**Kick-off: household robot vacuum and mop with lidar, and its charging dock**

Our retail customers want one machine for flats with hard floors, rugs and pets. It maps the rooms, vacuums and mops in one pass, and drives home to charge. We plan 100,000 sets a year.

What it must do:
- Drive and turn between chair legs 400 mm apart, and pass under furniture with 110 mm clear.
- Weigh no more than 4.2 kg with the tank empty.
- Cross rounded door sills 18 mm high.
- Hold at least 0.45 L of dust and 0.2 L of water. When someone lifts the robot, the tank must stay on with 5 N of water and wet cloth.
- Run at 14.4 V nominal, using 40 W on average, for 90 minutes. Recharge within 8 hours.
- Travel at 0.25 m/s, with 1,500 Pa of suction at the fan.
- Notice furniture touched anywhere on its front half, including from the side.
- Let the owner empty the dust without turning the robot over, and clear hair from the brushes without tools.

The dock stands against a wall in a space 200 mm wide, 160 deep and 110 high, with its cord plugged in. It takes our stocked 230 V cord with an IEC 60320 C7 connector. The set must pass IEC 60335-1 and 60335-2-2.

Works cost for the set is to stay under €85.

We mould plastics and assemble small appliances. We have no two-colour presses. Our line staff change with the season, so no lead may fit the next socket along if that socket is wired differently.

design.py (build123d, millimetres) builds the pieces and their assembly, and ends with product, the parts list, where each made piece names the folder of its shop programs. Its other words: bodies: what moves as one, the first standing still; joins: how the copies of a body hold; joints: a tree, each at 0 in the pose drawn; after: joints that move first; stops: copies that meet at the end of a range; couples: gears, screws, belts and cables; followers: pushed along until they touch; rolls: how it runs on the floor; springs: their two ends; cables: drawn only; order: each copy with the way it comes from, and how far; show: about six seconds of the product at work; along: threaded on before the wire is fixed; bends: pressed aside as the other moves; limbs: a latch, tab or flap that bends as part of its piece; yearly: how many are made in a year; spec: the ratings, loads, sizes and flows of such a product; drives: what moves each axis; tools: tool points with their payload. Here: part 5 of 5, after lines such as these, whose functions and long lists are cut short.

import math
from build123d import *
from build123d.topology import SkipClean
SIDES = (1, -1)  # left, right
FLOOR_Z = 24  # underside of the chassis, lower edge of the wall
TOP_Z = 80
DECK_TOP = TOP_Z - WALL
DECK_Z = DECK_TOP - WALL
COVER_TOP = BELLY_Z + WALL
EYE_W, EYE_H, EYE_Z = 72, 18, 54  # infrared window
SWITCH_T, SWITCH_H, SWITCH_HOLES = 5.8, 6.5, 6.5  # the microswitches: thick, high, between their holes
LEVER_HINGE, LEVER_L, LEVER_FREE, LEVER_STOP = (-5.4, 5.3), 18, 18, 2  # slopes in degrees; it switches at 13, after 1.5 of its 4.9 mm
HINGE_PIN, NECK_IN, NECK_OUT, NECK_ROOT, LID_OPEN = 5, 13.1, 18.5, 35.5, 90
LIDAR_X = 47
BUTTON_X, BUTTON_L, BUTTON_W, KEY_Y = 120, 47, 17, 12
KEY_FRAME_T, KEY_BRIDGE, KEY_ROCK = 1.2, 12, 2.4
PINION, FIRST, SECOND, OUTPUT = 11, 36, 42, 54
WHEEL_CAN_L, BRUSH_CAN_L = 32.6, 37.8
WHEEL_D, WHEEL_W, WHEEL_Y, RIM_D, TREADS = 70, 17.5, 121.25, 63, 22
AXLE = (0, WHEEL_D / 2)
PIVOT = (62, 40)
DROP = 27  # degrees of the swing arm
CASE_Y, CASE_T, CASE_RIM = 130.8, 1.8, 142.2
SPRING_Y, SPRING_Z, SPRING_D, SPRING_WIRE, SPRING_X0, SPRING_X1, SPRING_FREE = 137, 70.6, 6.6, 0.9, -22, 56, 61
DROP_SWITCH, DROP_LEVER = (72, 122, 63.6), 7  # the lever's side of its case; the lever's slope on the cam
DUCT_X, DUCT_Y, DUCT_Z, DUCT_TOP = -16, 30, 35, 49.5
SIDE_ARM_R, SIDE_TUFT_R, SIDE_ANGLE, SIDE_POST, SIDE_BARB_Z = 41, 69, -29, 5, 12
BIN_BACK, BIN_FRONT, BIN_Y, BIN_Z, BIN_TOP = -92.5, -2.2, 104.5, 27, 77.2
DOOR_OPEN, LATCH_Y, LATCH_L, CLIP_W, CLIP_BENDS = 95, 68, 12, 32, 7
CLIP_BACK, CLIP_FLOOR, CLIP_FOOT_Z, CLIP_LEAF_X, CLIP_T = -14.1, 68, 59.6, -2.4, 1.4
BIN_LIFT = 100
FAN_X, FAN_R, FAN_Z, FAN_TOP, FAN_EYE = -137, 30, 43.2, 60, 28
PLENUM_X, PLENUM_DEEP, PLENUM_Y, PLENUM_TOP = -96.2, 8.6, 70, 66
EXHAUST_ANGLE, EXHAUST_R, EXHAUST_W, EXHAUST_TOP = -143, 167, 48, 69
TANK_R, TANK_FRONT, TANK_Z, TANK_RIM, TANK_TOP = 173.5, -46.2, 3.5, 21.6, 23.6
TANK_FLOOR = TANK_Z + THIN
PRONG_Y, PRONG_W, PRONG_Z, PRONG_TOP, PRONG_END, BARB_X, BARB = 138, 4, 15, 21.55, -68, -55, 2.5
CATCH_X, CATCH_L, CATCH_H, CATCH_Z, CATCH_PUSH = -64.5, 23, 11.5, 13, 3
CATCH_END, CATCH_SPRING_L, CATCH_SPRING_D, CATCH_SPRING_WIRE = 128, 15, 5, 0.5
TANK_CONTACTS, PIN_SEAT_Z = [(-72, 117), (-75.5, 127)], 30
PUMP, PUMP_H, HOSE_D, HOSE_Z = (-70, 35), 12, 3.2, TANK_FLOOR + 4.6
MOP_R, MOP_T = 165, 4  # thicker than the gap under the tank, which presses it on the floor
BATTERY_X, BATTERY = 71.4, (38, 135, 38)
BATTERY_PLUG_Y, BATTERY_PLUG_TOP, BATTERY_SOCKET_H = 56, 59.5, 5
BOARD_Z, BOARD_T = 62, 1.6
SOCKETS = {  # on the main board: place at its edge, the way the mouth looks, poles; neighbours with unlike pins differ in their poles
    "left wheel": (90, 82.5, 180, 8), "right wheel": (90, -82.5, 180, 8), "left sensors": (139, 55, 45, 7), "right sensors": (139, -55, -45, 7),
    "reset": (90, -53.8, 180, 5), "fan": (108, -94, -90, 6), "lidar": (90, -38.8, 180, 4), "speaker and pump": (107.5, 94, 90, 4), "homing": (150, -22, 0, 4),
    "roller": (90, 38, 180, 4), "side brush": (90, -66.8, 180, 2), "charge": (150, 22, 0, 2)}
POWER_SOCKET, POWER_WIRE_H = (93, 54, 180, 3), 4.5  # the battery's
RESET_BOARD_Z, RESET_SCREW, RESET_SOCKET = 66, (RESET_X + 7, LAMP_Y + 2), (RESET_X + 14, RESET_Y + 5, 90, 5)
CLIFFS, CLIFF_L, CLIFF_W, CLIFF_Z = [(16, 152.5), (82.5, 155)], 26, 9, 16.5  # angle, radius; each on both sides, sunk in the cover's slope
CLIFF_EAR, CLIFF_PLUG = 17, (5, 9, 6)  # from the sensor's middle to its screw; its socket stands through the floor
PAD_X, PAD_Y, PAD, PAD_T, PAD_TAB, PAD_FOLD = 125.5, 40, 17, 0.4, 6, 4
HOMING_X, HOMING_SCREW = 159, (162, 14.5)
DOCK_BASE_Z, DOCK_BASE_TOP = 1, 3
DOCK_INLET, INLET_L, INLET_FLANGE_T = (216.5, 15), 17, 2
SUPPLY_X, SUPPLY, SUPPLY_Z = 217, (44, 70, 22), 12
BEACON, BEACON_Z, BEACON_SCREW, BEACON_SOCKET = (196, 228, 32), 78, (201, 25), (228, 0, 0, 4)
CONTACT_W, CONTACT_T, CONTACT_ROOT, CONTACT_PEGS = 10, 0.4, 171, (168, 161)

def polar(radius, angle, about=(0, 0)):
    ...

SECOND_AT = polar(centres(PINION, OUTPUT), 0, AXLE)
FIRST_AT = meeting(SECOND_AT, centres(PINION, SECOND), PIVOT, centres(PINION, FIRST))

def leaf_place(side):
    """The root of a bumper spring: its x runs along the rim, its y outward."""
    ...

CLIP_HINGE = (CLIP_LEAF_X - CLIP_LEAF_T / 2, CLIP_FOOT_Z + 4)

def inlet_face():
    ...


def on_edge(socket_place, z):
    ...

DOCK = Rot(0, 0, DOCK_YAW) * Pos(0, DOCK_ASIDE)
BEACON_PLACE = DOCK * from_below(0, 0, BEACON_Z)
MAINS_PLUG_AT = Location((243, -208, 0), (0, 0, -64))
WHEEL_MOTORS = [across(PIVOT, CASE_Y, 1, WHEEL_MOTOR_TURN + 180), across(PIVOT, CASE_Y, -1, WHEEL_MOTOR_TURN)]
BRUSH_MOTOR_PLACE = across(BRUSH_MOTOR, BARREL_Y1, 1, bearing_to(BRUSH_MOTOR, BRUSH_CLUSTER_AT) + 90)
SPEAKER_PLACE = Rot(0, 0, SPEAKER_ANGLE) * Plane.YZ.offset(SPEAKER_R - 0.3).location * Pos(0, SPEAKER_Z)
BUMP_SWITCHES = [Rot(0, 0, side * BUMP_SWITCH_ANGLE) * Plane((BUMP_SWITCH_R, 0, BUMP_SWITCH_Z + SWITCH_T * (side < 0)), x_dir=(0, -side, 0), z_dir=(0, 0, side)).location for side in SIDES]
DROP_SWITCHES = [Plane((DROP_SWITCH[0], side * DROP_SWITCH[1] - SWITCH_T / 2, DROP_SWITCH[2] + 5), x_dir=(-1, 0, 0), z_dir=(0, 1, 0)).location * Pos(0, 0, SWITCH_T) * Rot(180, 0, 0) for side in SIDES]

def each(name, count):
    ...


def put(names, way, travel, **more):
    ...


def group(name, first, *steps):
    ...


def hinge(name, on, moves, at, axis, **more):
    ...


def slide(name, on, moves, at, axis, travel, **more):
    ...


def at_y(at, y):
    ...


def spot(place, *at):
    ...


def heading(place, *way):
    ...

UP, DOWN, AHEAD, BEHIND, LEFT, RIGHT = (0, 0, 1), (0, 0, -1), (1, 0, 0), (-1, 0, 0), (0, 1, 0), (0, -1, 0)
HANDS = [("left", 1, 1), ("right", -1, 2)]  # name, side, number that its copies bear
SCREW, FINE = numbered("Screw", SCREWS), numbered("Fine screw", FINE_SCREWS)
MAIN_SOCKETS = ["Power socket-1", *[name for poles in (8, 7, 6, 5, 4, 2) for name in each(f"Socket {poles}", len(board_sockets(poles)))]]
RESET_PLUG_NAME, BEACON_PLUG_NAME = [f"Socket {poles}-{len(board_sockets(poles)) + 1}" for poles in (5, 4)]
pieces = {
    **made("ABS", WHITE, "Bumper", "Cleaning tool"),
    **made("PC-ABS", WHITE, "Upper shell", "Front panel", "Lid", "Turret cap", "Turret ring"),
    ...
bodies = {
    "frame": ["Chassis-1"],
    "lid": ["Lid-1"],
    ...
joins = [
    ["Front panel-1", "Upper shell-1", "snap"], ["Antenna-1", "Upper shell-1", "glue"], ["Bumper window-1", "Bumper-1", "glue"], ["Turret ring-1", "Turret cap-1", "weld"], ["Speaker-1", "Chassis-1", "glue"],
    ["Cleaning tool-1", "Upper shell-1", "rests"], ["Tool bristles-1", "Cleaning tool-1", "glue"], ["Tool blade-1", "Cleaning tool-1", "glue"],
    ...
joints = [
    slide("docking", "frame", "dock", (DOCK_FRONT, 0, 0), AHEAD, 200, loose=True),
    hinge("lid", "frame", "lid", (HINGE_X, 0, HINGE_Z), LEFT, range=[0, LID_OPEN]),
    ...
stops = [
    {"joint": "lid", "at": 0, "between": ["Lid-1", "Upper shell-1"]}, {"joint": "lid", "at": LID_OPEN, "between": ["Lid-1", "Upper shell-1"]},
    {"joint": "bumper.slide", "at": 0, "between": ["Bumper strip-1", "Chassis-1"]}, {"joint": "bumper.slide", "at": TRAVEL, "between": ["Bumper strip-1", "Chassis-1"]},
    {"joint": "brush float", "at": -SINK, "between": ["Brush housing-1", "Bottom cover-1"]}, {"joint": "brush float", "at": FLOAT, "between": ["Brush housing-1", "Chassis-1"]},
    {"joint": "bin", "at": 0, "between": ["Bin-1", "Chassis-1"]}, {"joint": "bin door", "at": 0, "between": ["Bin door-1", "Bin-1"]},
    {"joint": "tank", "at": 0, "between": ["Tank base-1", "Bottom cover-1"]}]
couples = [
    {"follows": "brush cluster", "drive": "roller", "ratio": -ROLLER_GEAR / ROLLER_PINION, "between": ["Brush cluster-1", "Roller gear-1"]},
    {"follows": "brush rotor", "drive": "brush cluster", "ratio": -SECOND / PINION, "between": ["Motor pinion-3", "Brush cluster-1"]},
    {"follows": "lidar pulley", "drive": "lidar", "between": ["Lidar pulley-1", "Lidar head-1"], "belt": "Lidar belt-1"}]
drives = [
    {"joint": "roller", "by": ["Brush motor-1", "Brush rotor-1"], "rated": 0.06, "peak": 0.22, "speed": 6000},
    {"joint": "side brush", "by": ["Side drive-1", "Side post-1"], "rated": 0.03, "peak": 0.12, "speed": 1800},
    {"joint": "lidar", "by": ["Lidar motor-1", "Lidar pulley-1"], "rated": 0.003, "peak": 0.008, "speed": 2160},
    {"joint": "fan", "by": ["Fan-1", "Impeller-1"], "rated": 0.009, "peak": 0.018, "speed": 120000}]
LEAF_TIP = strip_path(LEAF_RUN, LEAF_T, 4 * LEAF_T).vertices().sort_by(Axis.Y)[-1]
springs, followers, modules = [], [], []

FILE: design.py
for hand, side, n in HANDS:
    arm, case, hood, catch, out = f"{hand} arm", f"{hand.title()} arm-1", f"{hand.title()} hood-1", f"{hand.title()} catch-1", (0, side, 0)
    cover, inside = f"{hand.title()} arm cover-1", (0, -side, 0)
    pins, motor_screw_names = [f"Gear pin-{2 * n - k}" for k in (1, 0)], [f"Motor screw-{2 * n - k}" for k in (1, 0)]
    bodies |= {
        arm: [case, cover, f"Wheel motor-{n}", f"Wheel bearing-{n}", *pins, *motor_screw_names, *FINE[arm]],
        f"{hand} wheel": [f"Wheel-{n}", f"Tyre-{n}", f"Output gear-{n}", f"Wheel bearing ring-{n}", SCREW["wheel"][n - 1]],
        f"{hand} second": [f"Second cluster-{n}"], f"{hand} first": [f"First cluster-{n}"], f"{hand} rotor": [f"Wheel rotor-{n}", f"Motor pinion-{n}"], f"{hand} catch": [catch],
        f"{hand} bump lever": [f"Bump lever-{n}"], f"{hand} drop lever": [f"Drop lever-{n}"]}
    joins += [
        [f"Motor pinion-{n}", f"Wheel rotor-{n}", "press"], [f"Wheel bearing-{n}", case, "press"], [f"Wheel bearing ring-{n}", f"Output gear-{n}", "press"], [f"Tyre-{n}", f"Wheel-{n}", "press"],
        *[[pin, case, "press"] for pin in pins], [f"Charging pad-{n}", "Chassis-1", "stake"], [f"Door pin-{n}", "Bin door-1", "press"],
        [f"Tank contact-{n}", "Tank top-1", "press"], [f"Hook patch-{n}", "Tank base-1", "glue"],
        [f"Hook patch-{n}", "Mop pad-1", "sew"]]  # the patch is two halves, and the pad peels off between them
    joints += [
        hinge(f"{hand} swing", "frame", arm, at_y(PIVOT, side * CASE_Y), RIGHT, range=[0, DROP], lifted=True),
        hinge(f"{hand} wheel", arm, f"{hand} wheel", at_y(AXLE, side * WHEEL_Y), LEFT),
        hinge(f"{hand} second", arm, f"{hand} second", at_y(SECOND_AT, side * SPRING_Y), LEFT),
        hinge(f"{hand} first", arm, f"{hand} first", at_y(FIRST_AT, side * SPRING_Y), LEFT),
        hinge(f"{hand} rotor", arm, f"{hand} rotor", at_y(PIVOT, side * CASE_Y), LEFT),
        slide(f"{hand} catch", "tank", f"{hand} catch", (CATCH_X, side * PRONG_Y, CATCH_Z), inside, CATCH_PUSH)]
    for kind, place, slope, cam in (("bump", BUMP_SWITCHES[n - 1], LEVER_FREE, "Bumper-1"), ("drop", DROP_SWITCHES[n - 1], DROP_LEVER, case)):
        lever = f"{hand} {kind} lever"
        joints.append(hinge(lever, "frame", lever, spot(place, *LEVER_HINGE, SWITCH_T / 2), heading(place, *DOWN), range=[slope - LEVER_FREE, slope - LEVER_STOP]))
        followers.append({"joint": lever, "between": [f"{kind.title()} lever-{n}", cam], "toward": -1})
    stops += [{"joint": f"{hand} swing", "at": at, "between": [case, hood]} for at in (0, DROP)]
    stops += [{"joint": f"{hand} catch", "at": at, "between": [catch, "Tank base-1"]} for at in (0, CATCH_PUSH)]
    couples += [
        {"follows": f"{hand} second", "drive": f"{hand} wheel", "ratio": -OUTPUT / PINION, "between": [f"Second cluster-{n}", f"Output gear-{n}"]},
        {"follows": f"{hand} first", "drive": f"{hand} second", "ratio": -SECOND / PINION, "between": [f"First cluster-{n}", f"Second cluster-{n}"]},
        {"follows": f"{hand} rotor", "drive": f"{hand} first", "ratio": -FIRST / PINION, "between": [f"Motor pinion-{n}", f"First cluster-{n}"]}]
    drives.append({"joint": f"{hand} wheel", "by": [f"Wheel motor-{n}", f"Wheel rotor-{n}"], "rated": 0.25, "peak": 0.8, "speed": 480})
    springs += [
        {"copy": f"Wheel spring-{n}", "from": ["frame", [SPRING_X0, side * SPRING_Y, SPRING_Z]], "to": [arm, [SPRING_X1, side * SPRING_Y, SPRING_Z]]},
        {"copy": f"Catch spring-{n}", "from": ["tank", [CATCH_X, side * (CATCH_END - CATCH_SPRING_L), CATCH_Z]], "to": [f"{hand} catch", [CATCH_X, side * CATCH_END, CATCH_Z]]},
        {"copy": f"Bumper spring-{n}", "from": ["frame", spot(leaf_place(side), 0, 0, 0)], "to": ["bumper", spot(leaf_place(side), LEAF_TIP.X, LEAF_TIP.Y, 0)]}]
    modules += [
        group(f"{hand} tyred wheel", f"Wheel-{n}", put(f"Tyre-{n}", inside, 25)),
        group(arm, case, put([f"Wheel motor-{n}", f"Wheel rotor-{n}"], inside, 40), put(motor_screw_names, out, 20), put(f"Motor pinion-{n}", out, 15),
              put([f"Wheel bearing-{n}", f"Wheel bearing ring-{n}"], out, 20), put(pins, out, 20), put(f"Output gear-{n}", out, 30), put(f"First cluster-{n}", out, 15), put(f"Second cluster-{n}", out, 15),
              put(cover, out, 10), put(FINE[arm], out, 15), put(f"@{hand} tyred wheel", inside, 30), put(SCREW["wheel"][n - 1], inside, 15)),
        group(f"{hand} hood", hood, put([f"Drop switch-{n}", f"Drop lever-{n}"], UP, 12))]

order = [
    *modules,
    group("caster roller", "Caster roller-1", put("Caster axle-1", LEFT, 30)),
    group("caster", "Caster fork-1", put("Caster stem-1", DOWN, 40), put("@caster roller", DOWN, 25)),
    group("brush unit", "Brush housing-1", put(["Brush motor-1", "Brush rotor-1"], RIGHT, 25), put(["Motor screw-5", "Motor screw-6"], LEFT, 25), put("Motor pinion-3", LEFT, 12),
          put(["Drive bearing-1", "Drive bearing ring-1"], LEFT, 20), put("Gear pin-5", LEFT, 20), put("Roller gear-1", LEFT, 30), put("Brush cluster-1", LEFT, 15),
          put("Gearbox cover-1", LEFT, 10), put(FINE["gearbox"], LEFT, 15), put("Bellows-1", BEHIND, 15)),
    group("roller", "Roller core-1", put("Roller blade-1", UP, 10), put("Roller blade-2", DOWN, 10), put("Bristle row-1", AHEAD, 10), put("Bristle row-2", BEHIND, 10),
          put(["Idle bearing-1", "Idle bearing ring-1"], RIGHT, 10), put("Roller cap-1", RIGHT, 10)),
    group("guard", "Brush guard-1", put("Scraper-1", UP, 10)),
    # hub and tufts are laid in the mould and the rubber is moulded over them, not pushed in
    group("side brush", "Side brush-1", put("Side hub-1", DOWN, 12), *[put(name, heading(Rot(0, 0, SIDE_ANGLE + 120 * k), *AHEAD), 12) for k, name in enumerate(each("Side tuft", 3))]),
    group("filter", "Filter frame-1", put("Filter pleats-1", AHEAD, 15)),
    group("door", "Bin door-1", put("Bin clip-1", AHEAD, 25), put("Bin magnet-1", AHEAD, 6), put("Inlet gasket-1", AHEAD, 10), put("Door seal-1", BEHIND, 15)),
    group("bin", "Bin-1", put("@filter", BEHIND, 15), {"put": ["@door"], "path": [[0, 0, -0.6], [25, 0, 0]]}, put("Door pin-1", LEFT, 12), put("Door pin-2", RIGHT, 12)),
    group("inlet duct", "Inlet duct-1", put("Filter seal-1", AHEAD, 10), put("Duct gasket-1", DOWN, 10)),
    group("outlet duct", "Outlet duct-1", put("Outlet foam-1", DOWN, 45)),
    group("main board", "Main board-1", put(MAIN_SOCKETS, UP, 10)),
    group("reset board", "Reset board-1", put(RESET_PLUG_NAME, UP, 10)),
    group("turret", "Turret cap-1", put("Turret ring-1", DOWN, 12)),
    group("tool", "Cleaning tool-1", put("Tool bristles-1", LEFT, 10), put("Tool blade-1", UP, 5)),
    group("shell", "Upper shell-1", put("Antenna-1", DOWN, 60)),
    group("bumper", "Bumper-1", put("Bumper window-1", AHEAD, 10)),
    group("tank top", "Tank top-1", put(each("Tank contact", 2), UP, 8)),
    group("pump", "Pump-1", put("Hose-1", LEFT, 8), put("Hose-2", RIGHT, 8)),
    group("mop", "Mop pad-1", put("Mop bead-1", UP, 5)),
    group("tank", "Tank base-1", put("Mop rail-1", AHEAD, 10), put("@pump", UP, 20),
          *[{"put": [f"{hand.title()} catch-1"], "path": [[0, 0, 0.01], [0, -side * CATCH_PUSH, 0], [0, 0, 25]]} for hand, side, _ in HANDS],
          put(each("Catch spring", 2), UP, 15), put("@tank top", UP, 20), put("Filler plug-1", UP, 8), put(each("Hook patch", 2), DOWN, 5), put("@mop", LEFT, 2 * MOP_R)),
    group("beacon", "Beacon board-1", put(BEACON_PLUG_NAME, DOWN, 10)),
    group("dock cap", "Dock cap-1", put("@beacon", DOWN, 15), put("Beam mask-1", DOWN, 12), put(SCREW["beacon"], DOWN, 15)),
    group("dock body", "Dock body-1", put("Mains inlet-1", heading(DOCK, *LEFT), 25), put("Dock window-1", heading(DOCK, *BEHIND), 30)),
    group("dock", "Dock base-1", put(each("Dock contact", 2), UP, 10), put("Power supply-1", UP, 80), put(SCREW["supply"], UP, 15), put("@dock body", UP, 90), put("@dock cap", UP, 30),
          put(SCREW["dock"], DOWN, 90), put(each("Dock foot", 4), DOWN, 5), put("Cord plug-1", heading(DOCK, *RIGHT), 20), put("Mains plug-1", UP, 20)),
    group("robot", "Chassis-1",
          put("@left arm", UP, 80), put("@right arm", UP, 80), put("@left hood", UP, 45), put("@right hood", UP, 45), put(SCREW["hood"], UP, 45), put(each("Wheel spring", 2), UP, 15),
          put("@caster", DOWN, 45), put("Caster clip-1", BEHIND, 9),
          put("@inlet duct", UP, 55), put("Fan seal-1", UP, 10), put(["Fan-1", "Impeller-1"], UP, 35), put(each("Fan screw", 2), UP, 30), put("@outlet duct", UP, 50), put(SCREW["duct"], UP, 35),
          put("Speaker-1", UP, 20), put(each("Contact pin", 2), UP, 15), put(each("Bumper spring", 2), UP, 15), put(SCREW["leaf"], UP, 20),
          put(["Bump switch-1", "Bump lever-1"], UP, 15), put(["Bump switch-2", "Bump lever-2"], UP, 15), put(each("Switch screw", 4), UP, 20),
          put("Homing receiver-1", UP, 10), put(SCREW["homing"], UP, 15),
          put(["Lidar base-1", "Lidar motor-1", "Lidar pulley-1", "Lidar head-1"], UP, 30),
          {"put": ["Lidar belt-1"], "in_place": "wound"},  # the endless belt is stretched over its pulleys
          put(SCREW["lidar"], UP, 35), put("Battery plug-1", DOWN, 45), put(FINE["battery"], DOWN, 45),
          put(each("Charging pad", 2), DOWN, 12), put(["Side drive-1", "Side post-1"], DOWN, 40), put(SCREW["side drive"], DOWN, 20), put(each("Cliff sensor", 4), DOWN, 25), put(FINE["cliff"], DOWN, 20),
          put("@brush unit", DOWN, 70),
          # every lead is plugged in from above, before the shell goes on
          put("@main board", UP, 20), put(SCREW["board"], UP, 15), put("@reset board", UP, 15), put(SCREW["reset"], UP, 15),
          put("@shell", UP, 80), put(SCREW["shell"], DOWN, 60),
          put("@bumper", AHEAD, 60), put("Bumper strip-1", DOWN, 25), put(FINE["strip"], DOWN, 20),
          put("Battery-1", DOWN, 55), put("Bottom cover-1", DOWN, 30), put(SCREW["cover"], DOWN, 20),
          {"put": ["@roller"], "path": [[0, -4.6, 0], [0, 0, -45]]}, put("@guard", DOWN, 25), put("@side brush", DOWN, 12),
          put("@bin", UP, BIN_LIFT), put("@tool", UP, 10), put("@turret", UP, 30), put(SCREW["turret"], UP, 30), put("Lid-1", UP, 45), put("Button panel-1", UP, 15), put("Front panel-1", UP, 25)),
    {"put": ["@tank"]},
    put("@robot", AHEAD, 130, aside={"Left catch-1": [0, -CATCH_PUSH, 0], "Right catch-1": [0, CATCH_PUSH, 0]}),
    put("@dock", AHEAD, 100)]


def cable(d, finish, points, body="frame", end_on=None):
    """Straight runs between the points, with bends of BEND diameters; the last run may lie on another body."""
    points = [Vector(*p) for p in points]
    ways = [(b - a).normalized() for a, b in zip(points, points[1:])]
    through = [(points[0], ways[0])]
    for corner, before, after in zip(points[1:], ways, ways[1:]):
        reach = BEND * d * math.tan(math.radians(before.get_angle(after)) / 2)
        through += [(corner - before * reach, before), (corner + after * reach, after)]
    through.append((points[-1], ways[-1]))
    on = [body] * (len(through) - 2) + [end_on or body] * 2
    return {"d": d, "finish": finish, "through": [[name, [round(v, 2) for v in at], [round(v, 3) for v in way]] for name, (at, way) in zip(on, through)]}


def pair(d, finish, points, body="frame", end_on=None, part=(0, 0, 0)):
    """A lead and its black return side by side, the lead toward pin 1; at the end they part by this much to either side."""
    points = [Vector(*p) for p in points]
    ways = [(b - a).normalized() for a, b in zip(points, points[1:])]
    aside = Vector(UP).cross(ways[0]).normalized() * (d + 0.1) / 2
    shifts = [aside]
    for before, after in zip(ways, ways[1:]):
        shifts.append(aside - before * aside.dot(before + after) / before.dot(before + after))
        aside = shifts[-1] - after * shifts[-1].dot(after)
    shifts.append(Vector(part) * math.copysign(1, aside.dot(Vector(part))) if any(part) else aside)
    return [cable(d, colour, [p + shift * side for p, shift in zip(points, shifts)], body, end_on) for side, colour in zip(SIDES, (BLACK_LEAD, finish))]


def from_plug(place, out, aside=0):
    """The first two points of a lead that leaves a socket's plug; place is a key of SOCKETS or a Location."""
    place = on_edge(SOCKETS[place], BOARD_Z + BOARD_T) if isinstance(place, str) else place
    return [spot(place, 1.5 + reach, aside, 2.7) for reach in (0, out)]


def at_pins(poles, *pins):
    """How far the middle of these pins lies aside of the plug's."""
    return 2 * sum(pins) / len(pins) - poles - 1


def on_side(side, *points):
    return [(x, side * y, z) for x, y, z in points]


def over_hood(side, y, z):
    """Along the outer edge of a wheel hood, outside the spring."""
    return on_side(side, (y - 48, y - 20, z), (70, y, z), (-38, y, z))


def in_dock(*points):
    return [spot(DOCK, *p) for p in points]


# Supply rails
#   230 V    mains cord and inlet, fused on the power supply
#   20 V     1.2 A from the power supply, over the beacon board, the dock's contacts and the pads to the charger and the 5 V converter
#            the charger needs no controller: it wakes a flat pack, gives 1 A up to 16.8 V, and watches the thermistor and the time
#   14.4 V   8.4 A at most from the battery (12 to 16.8 V), by a 10 A plug, a 10 A fuse and the main switch, which the power key closes and the controller holds
#   5 V      1.5 A from the main board's step-down converter, fed by the main switch or the dock
#   3.3 V    0.3 A from the main board's regulator
# Loads, their drivers and their leads
#   wheel motors      14.4 V, a bridge each that limits them to 0.85 A (0.8 N m at the wheel), with encoder and drop switch on "left wheel" and "right wheel"
#   brush motor       14.4 V, a bridge that limits it to 2.2 A (0.22 N m at the roller), with current sensing, on "roller", two contacts each way
#   side brush motor  14.4 V, a bridge that limits it to 0.4 A, with current sensing, on "side brush"
#   fan               14.4 V, 1.8 A and 3.6 A at its peak, its own driver, with speed input and tachometer on "fan", two contacts each way
#   computer          5 V, 0.4 A, on the main board: maps, radio and voice
#   lidar             5 V, 0.24 A, serial link to the computer, on "lidar"
#   pump, speaker     5 V, 0.1 A from a MOSFET over the tank's contacts; 8 ohm from the amplifier; on "speaker and pump"
#   sensors           3.3 V: cliff sensors and bump switches on "left sensors" and "right sensors", the receiver on "homing", key, lamp and the bin's Hall switch on "reset"
#   stop              either key on the main board makes the controller switch all drives off; held, the power key has it open the main switch
BEND = 3.3
RED, BLUE, YELLOW, BLACK_LEAD = "#c0281e plastic", "#2450b4 plastic", "#e0b61e plastic", "black rubber"
BEACON_PLUG = BEACON_PLACE * on_edge(BEACON_SOCKET, BOARD_T)
PAD_TAB_X, CLIFF_PLUG_Z, POWER_WIRE_Z = PAD_X + 6, FLOOR_Z + CLIFF_PLUG[2], BOARD_Z + BOARD_T + POWER_WIRE_H
DROP_WIRE_X, DROP_WIRE_Z = DROP_SWITCH[0] + 2.54, DROP_SWITCH[2] + 9.2
CONTACT_WIRE_Z = DOCK_BASE_TOP + CONTACT_T + 0.6
cables = [
    *pair(1.8, RED, [(POWER_SOCKET[0] - 5.5, POWER_SOCKET[1], POWER_WIRE_Z), (BATTERY_X, POWER_SOCKET[1], POWER_WIRE_Z), (BATTERY_X, POWER_SOCKET[1], BATTERY_PLUG_TOP)]),
    *pair(1.3, RED, [*from_plug("roller", 12), (62, 38, 67), (40, 39.5, 70), spot(BRUSH_MOTOR_PLACE, 0, 0, -BRUSH_CAN_L - 3.5)], end_on="brush unit", part=heading(BRUSH_MOTOR_PLACE, *polar(9.1, 45), 0)),
    *pair(1.1, YELLOW, [*from_plug("lidar", 9), (74, -47, 65), (LIDAR_X + 16, -47, 64), (LIDAR_X + 16, -34, 64)]),
    *pair(1.1, YELLOW, [*from_plug("reset", 18), (58, -66.5, 64), *from_plug(on_edge(RESET_SOCKET, RESET_BOARD_Z + BOARD_T), 14)[::-1]]),
    cable(1.1, BLACK_LEAD, [(140, -5, 67.6), (154, -5, 67.6), (154, -5, DECK_Z - 0.3)]),
    *pair(1.1, RED, [*from_plug("side brush", 6.5), (82, -76.5, 66), (82, -76.5, 48), (91.4, -81.8, 48)]),
    *pair(1.1, YELLOW, [*from_plug("homing", 8), (HOMING_X + 2, -22, EYE_Z + 2), (HOMING_X + 2, -11, EYE_Z + 2)]),
    *pair(1.3, BLUE, [*from_plug("fan", 14), *over_hood(-1, 144, 72.5), (-68, -124, 72), (-102, -113, 72), (FAN_X, -76, 72), (FAN_X, -48, 62.5), (FAN_X, -20, 62.5)]),
    *pair(1, BLUE, [*from_plug("speaker and pump", 10, at_pins(4, 1, 2)), *over_hood(1, 143, 73.2), (-62, 130, 66), (-102, 118, 58), spot(SPEAKER_PLACE, 0, 9, -22), spot(SPEAKER_PLACE, 0, 9, -3.2)])]
for k, (x, y) in enumerate(TANK_CONTACTS):
    cables += [
        cable(1.2, (BLACK_LEAD, RED)[k], [*from_plug("speaker and pump", 17 + 2 * k, at_pins(4, 4 - k)), *over_hood(1, 143 + 2.5 * k, 70.8), (x, y, 56), (x, y, 33)]),
        cable(1.2, (BLACK_LEAD, RED)[k], [(x, PUMP[1] + 19, 14), (x, y, 14), (x, y, TANK_RIM - 2)], "tank")]
for hand, side, n in HANDS:
    front_cliff, side_cliff = [polar(r, side * angle) for angle, r in CLIFFS]
    encoder = [spot(WHEEL_MOTORS[n - 1], 0, 9.75, -WHEEL_CAN_L - 7 - out) for out in (15, 0)]
    terminal = [spot(BUMP_SWITCHES[n - 1], -2.54, -5 - out, SWITCH_T / 2) for out in (10, 0)]  # between its common and its open contact
    wire, pad_at = (RED, BLACK_LEAD)[n - 1], (PAD_TAB_X, side * PAD_Y)
    # both hands have the same pins, so leads cross at one of them: how far each runs straight out of its plug
    motor_out, drop_out, front_out, bump_out, side_out = {"left": (6, 14, 6, 6, 8), "right": (12, 5, 5.5, 10, 13)}[hand]
    charge_y, charge_z = SOCKETS["charge"][1] + at_pins(2, n), (48, 44)[n - 1]
    cables += [
        *pair(1.4, BLUE, [*from_plug(f"{hand} wheel", motor_out, at_pins(8, 1, 6)), (74, side * 76, 48), *encoder], end_on=f"{hand} arm"),
        *pair(1, YELLOW, [*from_plug(f"{hand} wheel", drop_out, at_pins(8, 7, 8)), *on_side(side, (DROP_WIRE_X, 88.5, 61), (DROP_WIRE_X, 99, 61), (DROP_WIRE_X, 103, DROP_WIRE_Z), (DROP_WIRE_X, DROP_SWITCH[1] - 0.25, DROP_WIRE_Z))], part=(2.54, 0, 0)),
        cable(1.5, YELLOW, [*from_plug(f"{hand} sensors", front_out, at_pins(7, 1, 3)), (147, side * 56, 50), (*front_cliff, 42), (*front_cliff, CLIFF_PLUG_Z)]),
        *pair(1, YELLOW, [*from_plug(f"{hand} sensors", bump_out, at_pins(7, 4, 5)), *on_side(side, (142, 64, 52), (128, 74, 44), (114, 86, 42)), (*terminal[0][:2], 42), *terminal], part=heading(BUMP_SWITCHES[n - 1], 2.54, 0, 0)),
        cable(1.5, YELLOW, [*from_plug(f"{hand} sensors", side_out, at_pins(7, 6, 7)), *on_side(side, (133, 88, 62), (100, 124, 62), (88, 134, 68.3), (70, 146, 68.3), (30, 146, 68.3)), (*side_cliff, 68.3), (*side_cliff, CLIFF_PLUG_Z)]),
        cable(1.5, wire, [*from_plug("charge", 6, at_pins(2, n)), (157.5, charge_y, charge_z), (*pad_at, charge_z), (*pad_at, COVER_TOP + PAD_T)]),
        cable(1.2, wire, [*from_plug(BEACON_PLUG, 9, at_pins(4, 2 + n)), *in_dock((239, -at_pins(4, 2 + n), 62), (239.5, side * PAD_Y, 40), (239.5, side * PAD_Y, CONTACT_WIRE_Z), (CONTACT_ROOT - 1, side * PAD_Y, CONTACT_WIRE_Z))], "dock")]
cables += [
    *pair(1.2, RED, [*from_plug(BEACON_PLUG, 6, at_pins(4, 1, 2)), *in_dock((235, -at_pins(4, 1, 2), 56), (SUPPLY_X, 30, 44), (SUPPLY_X, 30, SUPPLY_Z + 10))], "dock"),
    *pair(1.8, "#7a4a22 plastic", in_dock((SUPPLY_X, inlet_face() + INLET_L, 17), (SUPPLY_X, -33, 17)), "dock"),
    cable(4.4, "#dcdcdc plastic", [*in_dock(*[(DOCK_INLET[0], inlet_face() - out, DOCK_INLET[1]) for out in (42, 58)]), (217, -160, 8), (230, -183, 3), spot(MAINS_PLUG_AT, -10, 0, 6.85), spot(MAINS_PLUG_AT, 0, 0, 6.85)], "dock")]

product = {
    "name": "Robot vacuum and mop with lidar and charging dock",
    "yearly": 100000,
    "pieces": pieces, "bodies": bodies, "joins": joins, "joints": joints, "stops": stops, "couples": couples, "drives": drives, "springs": springs, "followers": followers, "cables": cables, "order": order,
    "limbs": [{"name": "bin clip", "of": "Bin clip-1", "box": [[CLIP_BACK - CLIP_T - 0.5, -CLIP_W, CLIP_HINGE[1]], [2, CLIP_W, TOP_Z]], "at": at_y(CLIP_HINGE, 0), "axis": list(RIGHT), "range": [0, CLIP_BENDS], "after": {"lid": LID_OPEN}},
              {"name": "keys", "of": "Button panel-1", "box": [[BUTTON_X - BUTTON_W / 2 - 2, -BUTTON_L / 2 - 0.3, BOARD_Z], [BUTTON_X + BUTTON_W / 2 + 2, BUTTON_L / 2 + 0.3, TOP_Z + 1]],
               "at": [BUTTON_X, 0, DECK_TOP - KEY_FRAME_T / 2], "axis": list(AHEAD), "range": [-KEY_ROCK, KEY_ROCK]}],
    "bends": [[tuft, other] for tuft in each("Side tuft", 3) for other in ("Right arm-1", "Right arm cover-1", "Tyre-2")],
    "rolls": {"along": list(AHEAD), "wheels": [["left wheel", "Tyre-1"], ["right wheel", "Tyre-2"]]},
    "tools": [{"on": "Bin-1", "at": [BIN_BACK / 2, 0, BIN_Z], "payload_kg": 0.2}],
    "show": [
        {"move": {"lid": 85}, "seconds": 1},
        {"move": {"lid": 0, "lidar": 360}, "seconds": 1},
        {"move": {"roll": -180, "docking": 180, "lidar": 900, "caster swivel": 180, "caster roller": 900}, "seconds": 1.5},
        {"move": {"roll": -60, "docking": 60, "lidar": 1620, "caster swivel": 360, "caster roller": 1500, "roller": -1440, "side brush": 1080, "fan": 3600}, "seconds": 2, "steady": True},
        {"move": {"roll": 0, "docking": 0, "lidar": 1980, "caster roller": 1800}, "seconds": 1}],
    "spec": {"grams": 4000, "volts": 14.4, "watts": 40,
             "loads": [{"on": "Tank base-1", "newtons": 5, "way": list(DOWN), "at": [-110, 0, TANK_FLOOR]}],  # its water and its wet pad
             "flows": [{"of": "air", "bar": 0.03, "in": [DUCT_X + 2, 0, DUCT_Z + 5], "out": [BIN_BACK + 30, 0, EYE_Z], "bore": 8},
                       {"of": "air", "bar": 0.03, "in": [PLENUM_X - 4, 0, EYE_Z], "out": [*polar(EXHAUST_R - 15, EXHAUST_ANGLE), EYE_Z]}]}}
